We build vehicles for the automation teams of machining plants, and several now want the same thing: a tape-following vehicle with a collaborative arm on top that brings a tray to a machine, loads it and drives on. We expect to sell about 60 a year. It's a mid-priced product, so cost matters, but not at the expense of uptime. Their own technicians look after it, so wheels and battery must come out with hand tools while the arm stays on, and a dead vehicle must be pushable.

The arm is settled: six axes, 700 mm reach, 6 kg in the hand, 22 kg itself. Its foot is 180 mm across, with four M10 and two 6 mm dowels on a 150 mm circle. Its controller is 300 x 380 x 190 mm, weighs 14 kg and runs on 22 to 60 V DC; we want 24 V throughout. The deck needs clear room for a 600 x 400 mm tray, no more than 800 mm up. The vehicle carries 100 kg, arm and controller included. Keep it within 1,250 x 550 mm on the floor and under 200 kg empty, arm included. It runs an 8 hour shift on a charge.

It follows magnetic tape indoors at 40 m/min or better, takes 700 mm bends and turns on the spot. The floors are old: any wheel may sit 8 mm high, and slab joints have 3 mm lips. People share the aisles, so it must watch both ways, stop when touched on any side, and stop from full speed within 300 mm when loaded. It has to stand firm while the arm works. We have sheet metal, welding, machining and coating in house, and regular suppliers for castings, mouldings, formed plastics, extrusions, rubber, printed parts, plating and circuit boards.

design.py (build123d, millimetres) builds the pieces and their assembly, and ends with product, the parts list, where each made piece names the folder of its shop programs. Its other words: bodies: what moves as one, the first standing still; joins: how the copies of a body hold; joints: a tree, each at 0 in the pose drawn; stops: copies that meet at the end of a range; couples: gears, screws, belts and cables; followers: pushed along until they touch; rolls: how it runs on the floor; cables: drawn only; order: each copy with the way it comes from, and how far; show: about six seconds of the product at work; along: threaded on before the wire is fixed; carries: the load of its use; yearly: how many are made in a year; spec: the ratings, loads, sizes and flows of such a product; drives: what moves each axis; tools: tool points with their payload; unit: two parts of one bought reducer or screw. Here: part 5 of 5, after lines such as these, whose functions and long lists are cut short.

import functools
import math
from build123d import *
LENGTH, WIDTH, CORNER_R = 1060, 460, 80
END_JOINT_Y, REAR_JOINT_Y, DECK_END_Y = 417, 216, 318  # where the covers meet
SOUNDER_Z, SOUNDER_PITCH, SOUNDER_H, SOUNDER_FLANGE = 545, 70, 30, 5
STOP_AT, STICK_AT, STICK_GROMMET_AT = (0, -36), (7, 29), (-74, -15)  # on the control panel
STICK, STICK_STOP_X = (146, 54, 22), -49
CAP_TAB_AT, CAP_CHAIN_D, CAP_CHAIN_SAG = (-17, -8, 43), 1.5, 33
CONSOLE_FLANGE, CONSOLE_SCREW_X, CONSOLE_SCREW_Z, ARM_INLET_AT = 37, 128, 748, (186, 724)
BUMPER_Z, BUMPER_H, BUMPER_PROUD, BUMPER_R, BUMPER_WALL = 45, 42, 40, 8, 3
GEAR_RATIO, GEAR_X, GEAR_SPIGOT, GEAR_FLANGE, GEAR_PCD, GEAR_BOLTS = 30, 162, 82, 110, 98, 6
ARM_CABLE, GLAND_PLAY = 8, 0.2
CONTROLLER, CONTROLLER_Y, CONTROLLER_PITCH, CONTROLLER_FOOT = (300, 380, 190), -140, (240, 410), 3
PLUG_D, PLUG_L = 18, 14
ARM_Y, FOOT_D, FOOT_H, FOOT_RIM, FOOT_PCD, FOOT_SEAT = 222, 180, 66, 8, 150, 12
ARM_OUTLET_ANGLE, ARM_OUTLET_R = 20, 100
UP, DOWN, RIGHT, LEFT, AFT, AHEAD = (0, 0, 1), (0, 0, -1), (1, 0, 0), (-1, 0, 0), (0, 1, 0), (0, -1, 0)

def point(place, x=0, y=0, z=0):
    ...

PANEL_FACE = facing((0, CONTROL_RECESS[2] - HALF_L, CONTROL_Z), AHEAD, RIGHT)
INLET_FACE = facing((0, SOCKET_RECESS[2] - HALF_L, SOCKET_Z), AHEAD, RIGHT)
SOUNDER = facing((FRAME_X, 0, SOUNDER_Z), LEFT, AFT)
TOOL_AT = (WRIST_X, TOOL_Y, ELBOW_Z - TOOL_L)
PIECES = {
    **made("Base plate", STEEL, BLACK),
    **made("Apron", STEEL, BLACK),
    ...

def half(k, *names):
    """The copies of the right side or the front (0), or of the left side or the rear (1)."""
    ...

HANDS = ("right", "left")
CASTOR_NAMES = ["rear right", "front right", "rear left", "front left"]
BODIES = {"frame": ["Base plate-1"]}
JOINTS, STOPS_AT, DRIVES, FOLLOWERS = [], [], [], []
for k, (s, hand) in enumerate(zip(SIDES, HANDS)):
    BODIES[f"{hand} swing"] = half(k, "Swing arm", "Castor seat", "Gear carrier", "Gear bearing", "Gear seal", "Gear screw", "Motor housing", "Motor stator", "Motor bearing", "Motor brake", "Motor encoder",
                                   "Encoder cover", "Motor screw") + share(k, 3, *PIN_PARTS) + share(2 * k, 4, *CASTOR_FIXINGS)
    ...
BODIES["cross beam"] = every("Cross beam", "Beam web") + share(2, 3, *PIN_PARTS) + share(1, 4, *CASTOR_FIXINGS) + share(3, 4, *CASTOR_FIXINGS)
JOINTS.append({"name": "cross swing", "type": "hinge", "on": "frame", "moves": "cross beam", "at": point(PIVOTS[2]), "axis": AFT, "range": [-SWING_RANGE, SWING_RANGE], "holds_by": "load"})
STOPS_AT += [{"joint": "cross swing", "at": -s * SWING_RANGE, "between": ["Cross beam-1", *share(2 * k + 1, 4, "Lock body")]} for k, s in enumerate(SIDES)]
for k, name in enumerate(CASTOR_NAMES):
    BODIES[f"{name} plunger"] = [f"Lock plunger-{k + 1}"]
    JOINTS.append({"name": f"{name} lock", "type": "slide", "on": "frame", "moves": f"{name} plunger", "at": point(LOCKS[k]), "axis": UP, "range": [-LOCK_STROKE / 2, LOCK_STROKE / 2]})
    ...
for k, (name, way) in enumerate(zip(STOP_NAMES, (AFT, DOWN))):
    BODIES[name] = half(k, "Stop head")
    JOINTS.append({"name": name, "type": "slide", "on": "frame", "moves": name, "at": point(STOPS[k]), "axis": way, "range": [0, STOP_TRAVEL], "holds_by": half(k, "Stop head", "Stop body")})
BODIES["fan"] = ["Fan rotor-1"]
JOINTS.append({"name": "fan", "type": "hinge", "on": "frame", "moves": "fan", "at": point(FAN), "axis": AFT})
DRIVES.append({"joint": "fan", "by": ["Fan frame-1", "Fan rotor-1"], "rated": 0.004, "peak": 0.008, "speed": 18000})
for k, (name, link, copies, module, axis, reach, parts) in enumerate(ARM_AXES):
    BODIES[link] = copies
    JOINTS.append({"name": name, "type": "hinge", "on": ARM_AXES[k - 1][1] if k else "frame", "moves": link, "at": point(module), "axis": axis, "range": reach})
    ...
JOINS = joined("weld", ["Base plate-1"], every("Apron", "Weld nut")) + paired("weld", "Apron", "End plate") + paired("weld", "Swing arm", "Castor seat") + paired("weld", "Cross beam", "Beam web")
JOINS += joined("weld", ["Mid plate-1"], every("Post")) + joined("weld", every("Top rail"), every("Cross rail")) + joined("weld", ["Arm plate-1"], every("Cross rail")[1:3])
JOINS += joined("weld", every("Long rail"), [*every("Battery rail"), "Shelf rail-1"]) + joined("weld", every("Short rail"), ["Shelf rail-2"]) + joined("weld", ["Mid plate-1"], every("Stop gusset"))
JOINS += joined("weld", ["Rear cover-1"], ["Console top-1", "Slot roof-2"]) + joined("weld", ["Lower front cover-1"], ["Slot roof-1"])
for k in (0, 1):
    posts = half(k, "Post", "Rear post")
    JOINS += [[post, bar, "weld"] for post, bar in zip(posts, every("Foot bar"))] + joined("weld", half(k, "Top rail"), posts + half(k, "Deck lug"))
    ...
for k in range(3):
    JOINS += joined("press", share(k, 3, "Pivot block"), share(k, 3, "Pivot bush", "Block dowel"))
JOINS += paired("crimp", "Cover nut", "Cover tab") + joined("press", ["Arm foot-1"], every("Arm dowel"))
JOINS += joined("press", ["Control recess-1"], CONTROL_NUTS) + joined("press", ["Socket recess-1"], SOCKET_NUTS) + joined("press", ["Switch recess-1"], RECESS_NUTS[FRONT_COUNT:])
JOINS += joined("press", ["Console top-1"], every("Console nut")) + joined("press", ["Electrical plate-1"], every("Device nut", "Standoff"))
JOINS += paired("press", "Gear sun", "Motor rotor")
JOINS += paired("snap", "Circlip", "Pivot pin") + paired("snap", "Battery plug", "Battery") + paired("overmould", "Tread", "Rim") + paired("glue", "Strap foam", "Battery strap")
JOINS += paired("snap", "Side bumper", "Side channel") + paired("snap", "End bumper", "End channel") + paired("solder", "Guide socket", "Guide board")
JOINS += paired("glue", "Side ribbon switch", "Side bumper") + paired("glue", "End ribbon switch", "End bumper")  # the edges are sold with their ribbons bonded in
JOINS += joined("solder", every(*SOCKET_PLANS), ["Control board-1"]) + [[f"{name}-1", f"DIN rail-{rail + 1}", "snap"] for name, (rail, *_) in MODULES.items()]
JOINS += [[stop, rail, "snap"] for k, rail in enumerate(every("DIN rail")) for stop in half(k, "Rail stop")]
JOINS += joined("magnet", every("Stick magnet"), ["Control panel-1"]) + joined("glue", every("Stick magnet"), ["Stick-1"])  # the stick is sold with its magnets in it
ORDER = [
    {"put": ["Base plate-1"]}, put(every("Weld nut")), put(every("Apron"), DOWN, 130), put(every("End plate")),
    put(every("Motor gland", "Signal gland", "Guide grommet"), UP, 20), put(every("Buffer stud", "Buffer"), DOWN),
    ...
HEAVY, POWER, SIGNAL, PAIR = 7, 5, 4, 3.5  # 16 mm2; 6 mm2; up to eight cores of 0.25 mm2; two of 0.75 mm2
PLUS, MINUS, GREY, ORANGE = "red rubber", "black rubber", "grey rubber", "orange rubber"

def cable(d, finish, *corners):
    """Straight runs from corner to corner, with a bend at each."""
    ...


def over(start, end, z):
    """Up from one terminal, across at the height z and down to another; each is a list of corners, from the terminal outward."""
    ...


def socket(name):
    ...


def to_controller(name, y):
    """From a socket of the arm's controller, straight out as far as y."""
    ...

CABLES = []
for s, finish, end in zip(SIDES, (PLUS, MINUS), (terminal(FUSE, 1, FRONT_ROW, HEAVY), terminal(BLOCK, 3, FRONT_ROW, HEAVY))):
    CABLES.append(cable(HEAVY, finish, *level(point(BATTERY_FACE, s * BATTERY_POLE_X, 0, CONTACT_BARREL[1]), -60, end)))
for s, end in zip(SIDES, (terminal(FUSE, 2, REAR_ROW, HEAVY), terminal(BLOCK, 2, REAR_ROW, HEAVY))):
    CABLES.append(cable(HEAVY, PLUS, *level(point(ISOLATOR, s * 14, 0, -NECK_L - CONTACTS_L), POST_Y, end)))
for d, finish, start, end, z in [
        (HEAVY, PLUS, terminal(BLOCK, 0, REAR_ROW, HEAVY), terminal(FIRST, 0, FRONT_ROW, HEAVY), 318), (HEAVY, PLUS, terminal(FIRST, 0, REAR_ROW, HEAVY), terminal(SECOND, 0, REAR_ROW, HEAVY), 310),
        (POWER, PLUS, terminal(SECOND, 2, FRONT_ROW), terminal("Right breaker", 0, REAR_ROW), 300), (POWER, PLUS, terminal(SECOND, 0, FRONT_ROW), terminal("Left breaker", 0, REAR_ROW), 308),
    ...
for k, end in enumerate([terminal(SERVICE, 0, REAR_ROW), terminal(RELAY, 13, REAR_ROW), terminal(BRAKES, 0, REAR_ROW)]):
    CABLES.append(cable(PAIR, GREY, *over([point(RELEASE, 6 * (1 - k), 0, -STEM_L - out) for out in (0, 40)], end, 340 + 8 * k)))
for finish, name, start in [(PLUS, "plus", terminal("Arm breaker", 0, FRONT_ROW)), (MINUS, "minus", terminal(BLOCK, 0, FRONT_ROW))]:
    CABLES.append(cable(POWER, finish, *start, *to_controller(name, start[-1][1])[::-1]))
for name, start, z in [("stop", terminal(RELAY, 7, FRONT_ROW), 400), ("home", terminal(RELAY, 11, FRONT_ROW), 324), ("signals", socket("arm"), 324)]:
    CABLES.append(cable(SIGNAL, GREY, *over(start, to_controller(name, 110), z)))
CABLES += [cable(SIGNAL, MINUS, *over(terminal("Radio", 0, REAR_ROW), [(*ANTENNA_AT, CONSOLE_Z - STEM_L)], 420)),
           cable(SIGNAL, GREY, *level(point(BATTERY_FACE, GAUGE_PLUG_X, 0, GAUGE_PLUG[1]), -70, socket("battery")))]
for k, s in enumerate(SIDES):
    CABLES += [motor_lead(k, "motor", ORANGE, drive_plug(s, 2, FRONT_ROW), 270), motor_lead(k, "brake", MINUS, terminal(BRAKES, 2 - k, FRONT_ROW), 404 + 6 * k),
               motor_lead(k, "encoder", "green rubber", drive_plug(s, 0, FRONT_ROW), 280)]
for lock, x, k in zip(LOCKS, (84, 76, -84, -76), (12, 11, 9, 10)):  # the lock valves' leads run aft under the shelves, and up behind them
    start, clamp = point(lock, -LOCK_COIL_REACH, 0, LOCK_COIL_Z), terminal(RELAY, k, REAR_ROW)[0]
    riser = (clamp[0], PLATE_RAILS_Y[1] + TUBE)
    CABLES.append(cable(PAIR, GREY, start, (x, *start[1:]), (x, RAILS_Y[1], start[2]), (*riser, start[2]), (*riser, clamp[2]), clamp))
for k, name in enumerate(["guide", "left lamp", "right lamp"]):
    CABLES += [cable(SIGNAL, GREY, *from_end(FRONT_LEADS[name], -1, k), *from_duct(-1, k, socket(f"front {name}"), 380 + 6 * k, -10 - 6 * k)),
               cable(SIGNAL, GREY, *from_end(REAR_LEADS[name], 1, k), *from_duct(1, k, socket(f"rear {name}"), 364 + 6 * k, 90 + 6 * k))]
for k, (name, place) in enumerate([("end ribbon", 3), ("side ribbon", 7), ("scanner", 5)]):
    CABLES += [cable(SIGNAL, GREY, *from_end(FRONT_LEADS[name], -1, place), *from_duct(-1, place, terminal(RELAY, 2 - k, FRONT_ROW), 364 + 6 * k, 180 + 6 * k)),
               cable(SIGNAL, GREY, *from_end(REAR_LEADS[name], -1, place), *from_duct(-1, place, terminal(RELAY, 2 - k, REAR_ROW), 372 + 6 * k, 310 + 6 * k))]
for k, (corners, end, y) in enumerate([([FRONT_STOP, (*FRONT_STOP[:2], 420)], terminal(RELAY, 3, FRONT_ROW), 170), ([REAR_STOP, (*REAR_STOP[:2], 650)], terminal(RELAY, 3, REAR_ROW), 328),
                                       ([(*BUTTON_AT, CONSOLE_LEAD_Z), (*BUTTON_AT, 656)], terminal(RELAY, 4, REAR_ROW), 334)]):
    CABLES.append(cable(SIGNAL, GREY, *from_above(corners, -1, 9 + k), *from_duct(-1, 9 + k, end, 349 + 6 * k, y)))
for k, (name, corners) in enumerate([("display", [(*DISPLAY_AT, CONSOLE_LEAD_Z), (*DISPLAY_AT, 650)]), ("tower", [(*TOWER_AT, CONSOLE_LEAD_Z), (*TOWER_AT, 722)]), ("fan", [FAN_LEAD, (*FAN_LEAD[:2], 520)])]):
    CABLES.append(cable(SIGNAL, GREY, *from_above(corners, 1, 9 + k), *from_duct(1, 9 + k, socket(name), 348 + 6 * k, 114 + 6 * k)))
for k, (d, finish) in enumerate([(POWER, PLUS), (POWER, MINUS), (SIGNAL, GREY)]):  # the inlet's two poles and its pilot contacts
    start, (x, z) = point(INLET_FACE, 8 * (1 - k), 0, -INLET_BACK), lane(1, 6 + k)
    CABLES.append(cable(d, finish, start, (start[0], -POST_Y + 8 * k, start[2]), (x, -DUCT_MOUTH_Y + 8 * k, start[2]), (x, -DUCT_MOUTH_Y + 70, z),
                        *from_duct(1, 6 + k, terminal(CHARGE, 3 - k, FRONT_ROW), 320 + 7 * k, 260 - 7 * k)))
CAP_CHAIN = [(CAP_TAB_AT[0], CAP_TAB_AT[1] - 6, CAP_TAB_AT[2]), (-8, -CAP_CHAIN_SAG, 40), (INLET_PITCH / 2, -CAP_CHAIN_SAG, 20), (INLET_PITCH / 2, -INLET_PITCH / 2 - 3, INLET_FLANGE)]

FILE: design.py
CABLES.append(cable(CAP_CHAIN_D, "steel", *[point(INLET_FACE, *corner) for corner in CAP_CHAIN]))  # the chain that keeps the inlet's cap
SOUNDER_LEAD, SOUNDER_DROP = point(SOUNDER, 0, 0, SOUNDER_H), (CONTROLLER[0] / 2 + 22, 0)
CABLES.append(cable(SIGNAL, GREY, SOUNDER_LEAD, *over([(*SOUNDER_DROP, SOUNDER_Z)], socket("sounder"), 330)))
STICK_END, STICK_HOLE = point(PANEL_FACE * Pos(*STICK_AT), -STICK[0] / 2, 0, 12), point(PANEL_FACE, *STICK_GROMMET_AT)
CABLES.append(cable(SIGNAL, MINUS, STICK_END, (STICK_END[0] - 18, *STICK_END[1:]), (STICK_HOLE[0], STICK_HOLE[1] - 30, STICK_HOLE[2]), (STICK_HOLE[0], CONTROLLER_Y - CONTROLLER[1] / 2 - PLUG_L, STICK_HOLE[2])))
ARM_OUTLET = Pos(0, ARM_Y, ARM_INLET_AT[1]) * Rot(0, 0, ARM_OUTLET_ANGLE)
ARM_DROP, ARM_PLUG = (ARM_INLET_AT[0], DECK_END_Y + 36), to_controller("arm", 120)[::-1]
CABLES.append(cable(ARM_CABLE, MINUS, point(ARM_OUTLET, ARM_OUTLET_R), point(ARM_OUTLET, ARM_INLET_AT[0] / math.cos(math.radians(ARM_OUTLET_ANGLE))), (*ARM_DROP, ARM_INLET_AT[1]), (*ARM_DROP, ARM_PLUG[0][2]), *ARM_PLUG))


product = {
    "name": "Line-following guided vehicle with a collaborative arm",
    "yearly": 60,
    "pieces": PIECES,
    "bodies": BODIES,
    "joins": JOINS,
    "joints": JOINTS,
    "stops": STOPS_AT,
    "followers": FOLLOWERS,
    "couples": [{"follows": f"{hand} rotor", "drive": f"{hand} wheel", "ratio": -GEAR_RATIO, "between": half(k, "Gear sun", "Gear hub"), "unit": True} for k, hand in enumerate(HANDS)],
    "rolls": {"along": AHEAD, "wheels": [[f"{hand} wheel", f"Tread-{k + 1}"] for k, hand in enumerate(HANDS)] + [[f"{name} castor", f"Castor wheel-{k + 1}"] for k, name in enumerate(CASTOR_NAMES)]},
    "drives": DRIVES,
    "tools": [{"on": "Tool flange-1", "at": TOOL_AT, "payload_kg": 6}],
    "carries": [{"on": ["Deck-1"], "newtons": 640}],  # 100 kg, less the arm and its controller
    "cables": CABLES,
    "order": ORDER,
    "show": [
        {"move": {"roll": 450, "fan": 720}, "seconds": 1.5},
        {"move": {"base": 95, "shoulder": 45, "elbow": -20, "wrist 1": -25, "wrist 2": 20, "wrist 3": 140}, "seconds": 1.5},
        {"move": {"base": 10, "shoulder": 20, "elbow": 15, "wrist 1": -35, "wrist 2": 0, "wrist 3": -140}, "seconds": 1.5},
        {"move": {"base": 0, "shoulder": 0, "elbow": 0, "wrist 1": 0, "wrist 3": 0}, "seconds": 1},
        {"move": {"roll": 800, "fan": 1440}, "seconds": 1.2}],
    # Driving takes about 220 W (logic and lock valves 60, rolling 40, brakes and drives 20, the arm's controller at rest 100), and the arm at work about 275 W.
    # The 2300 Wh that the pack gives before the vehicle parks last 8 hours of either
    "spec": {"grams": 177000, "size": [WIDTH + 2 * BUMPER_PROUD, LENGTH + 2 * BUMPER_PROUD, None], "volts": 24, "run_hours": 8},
}
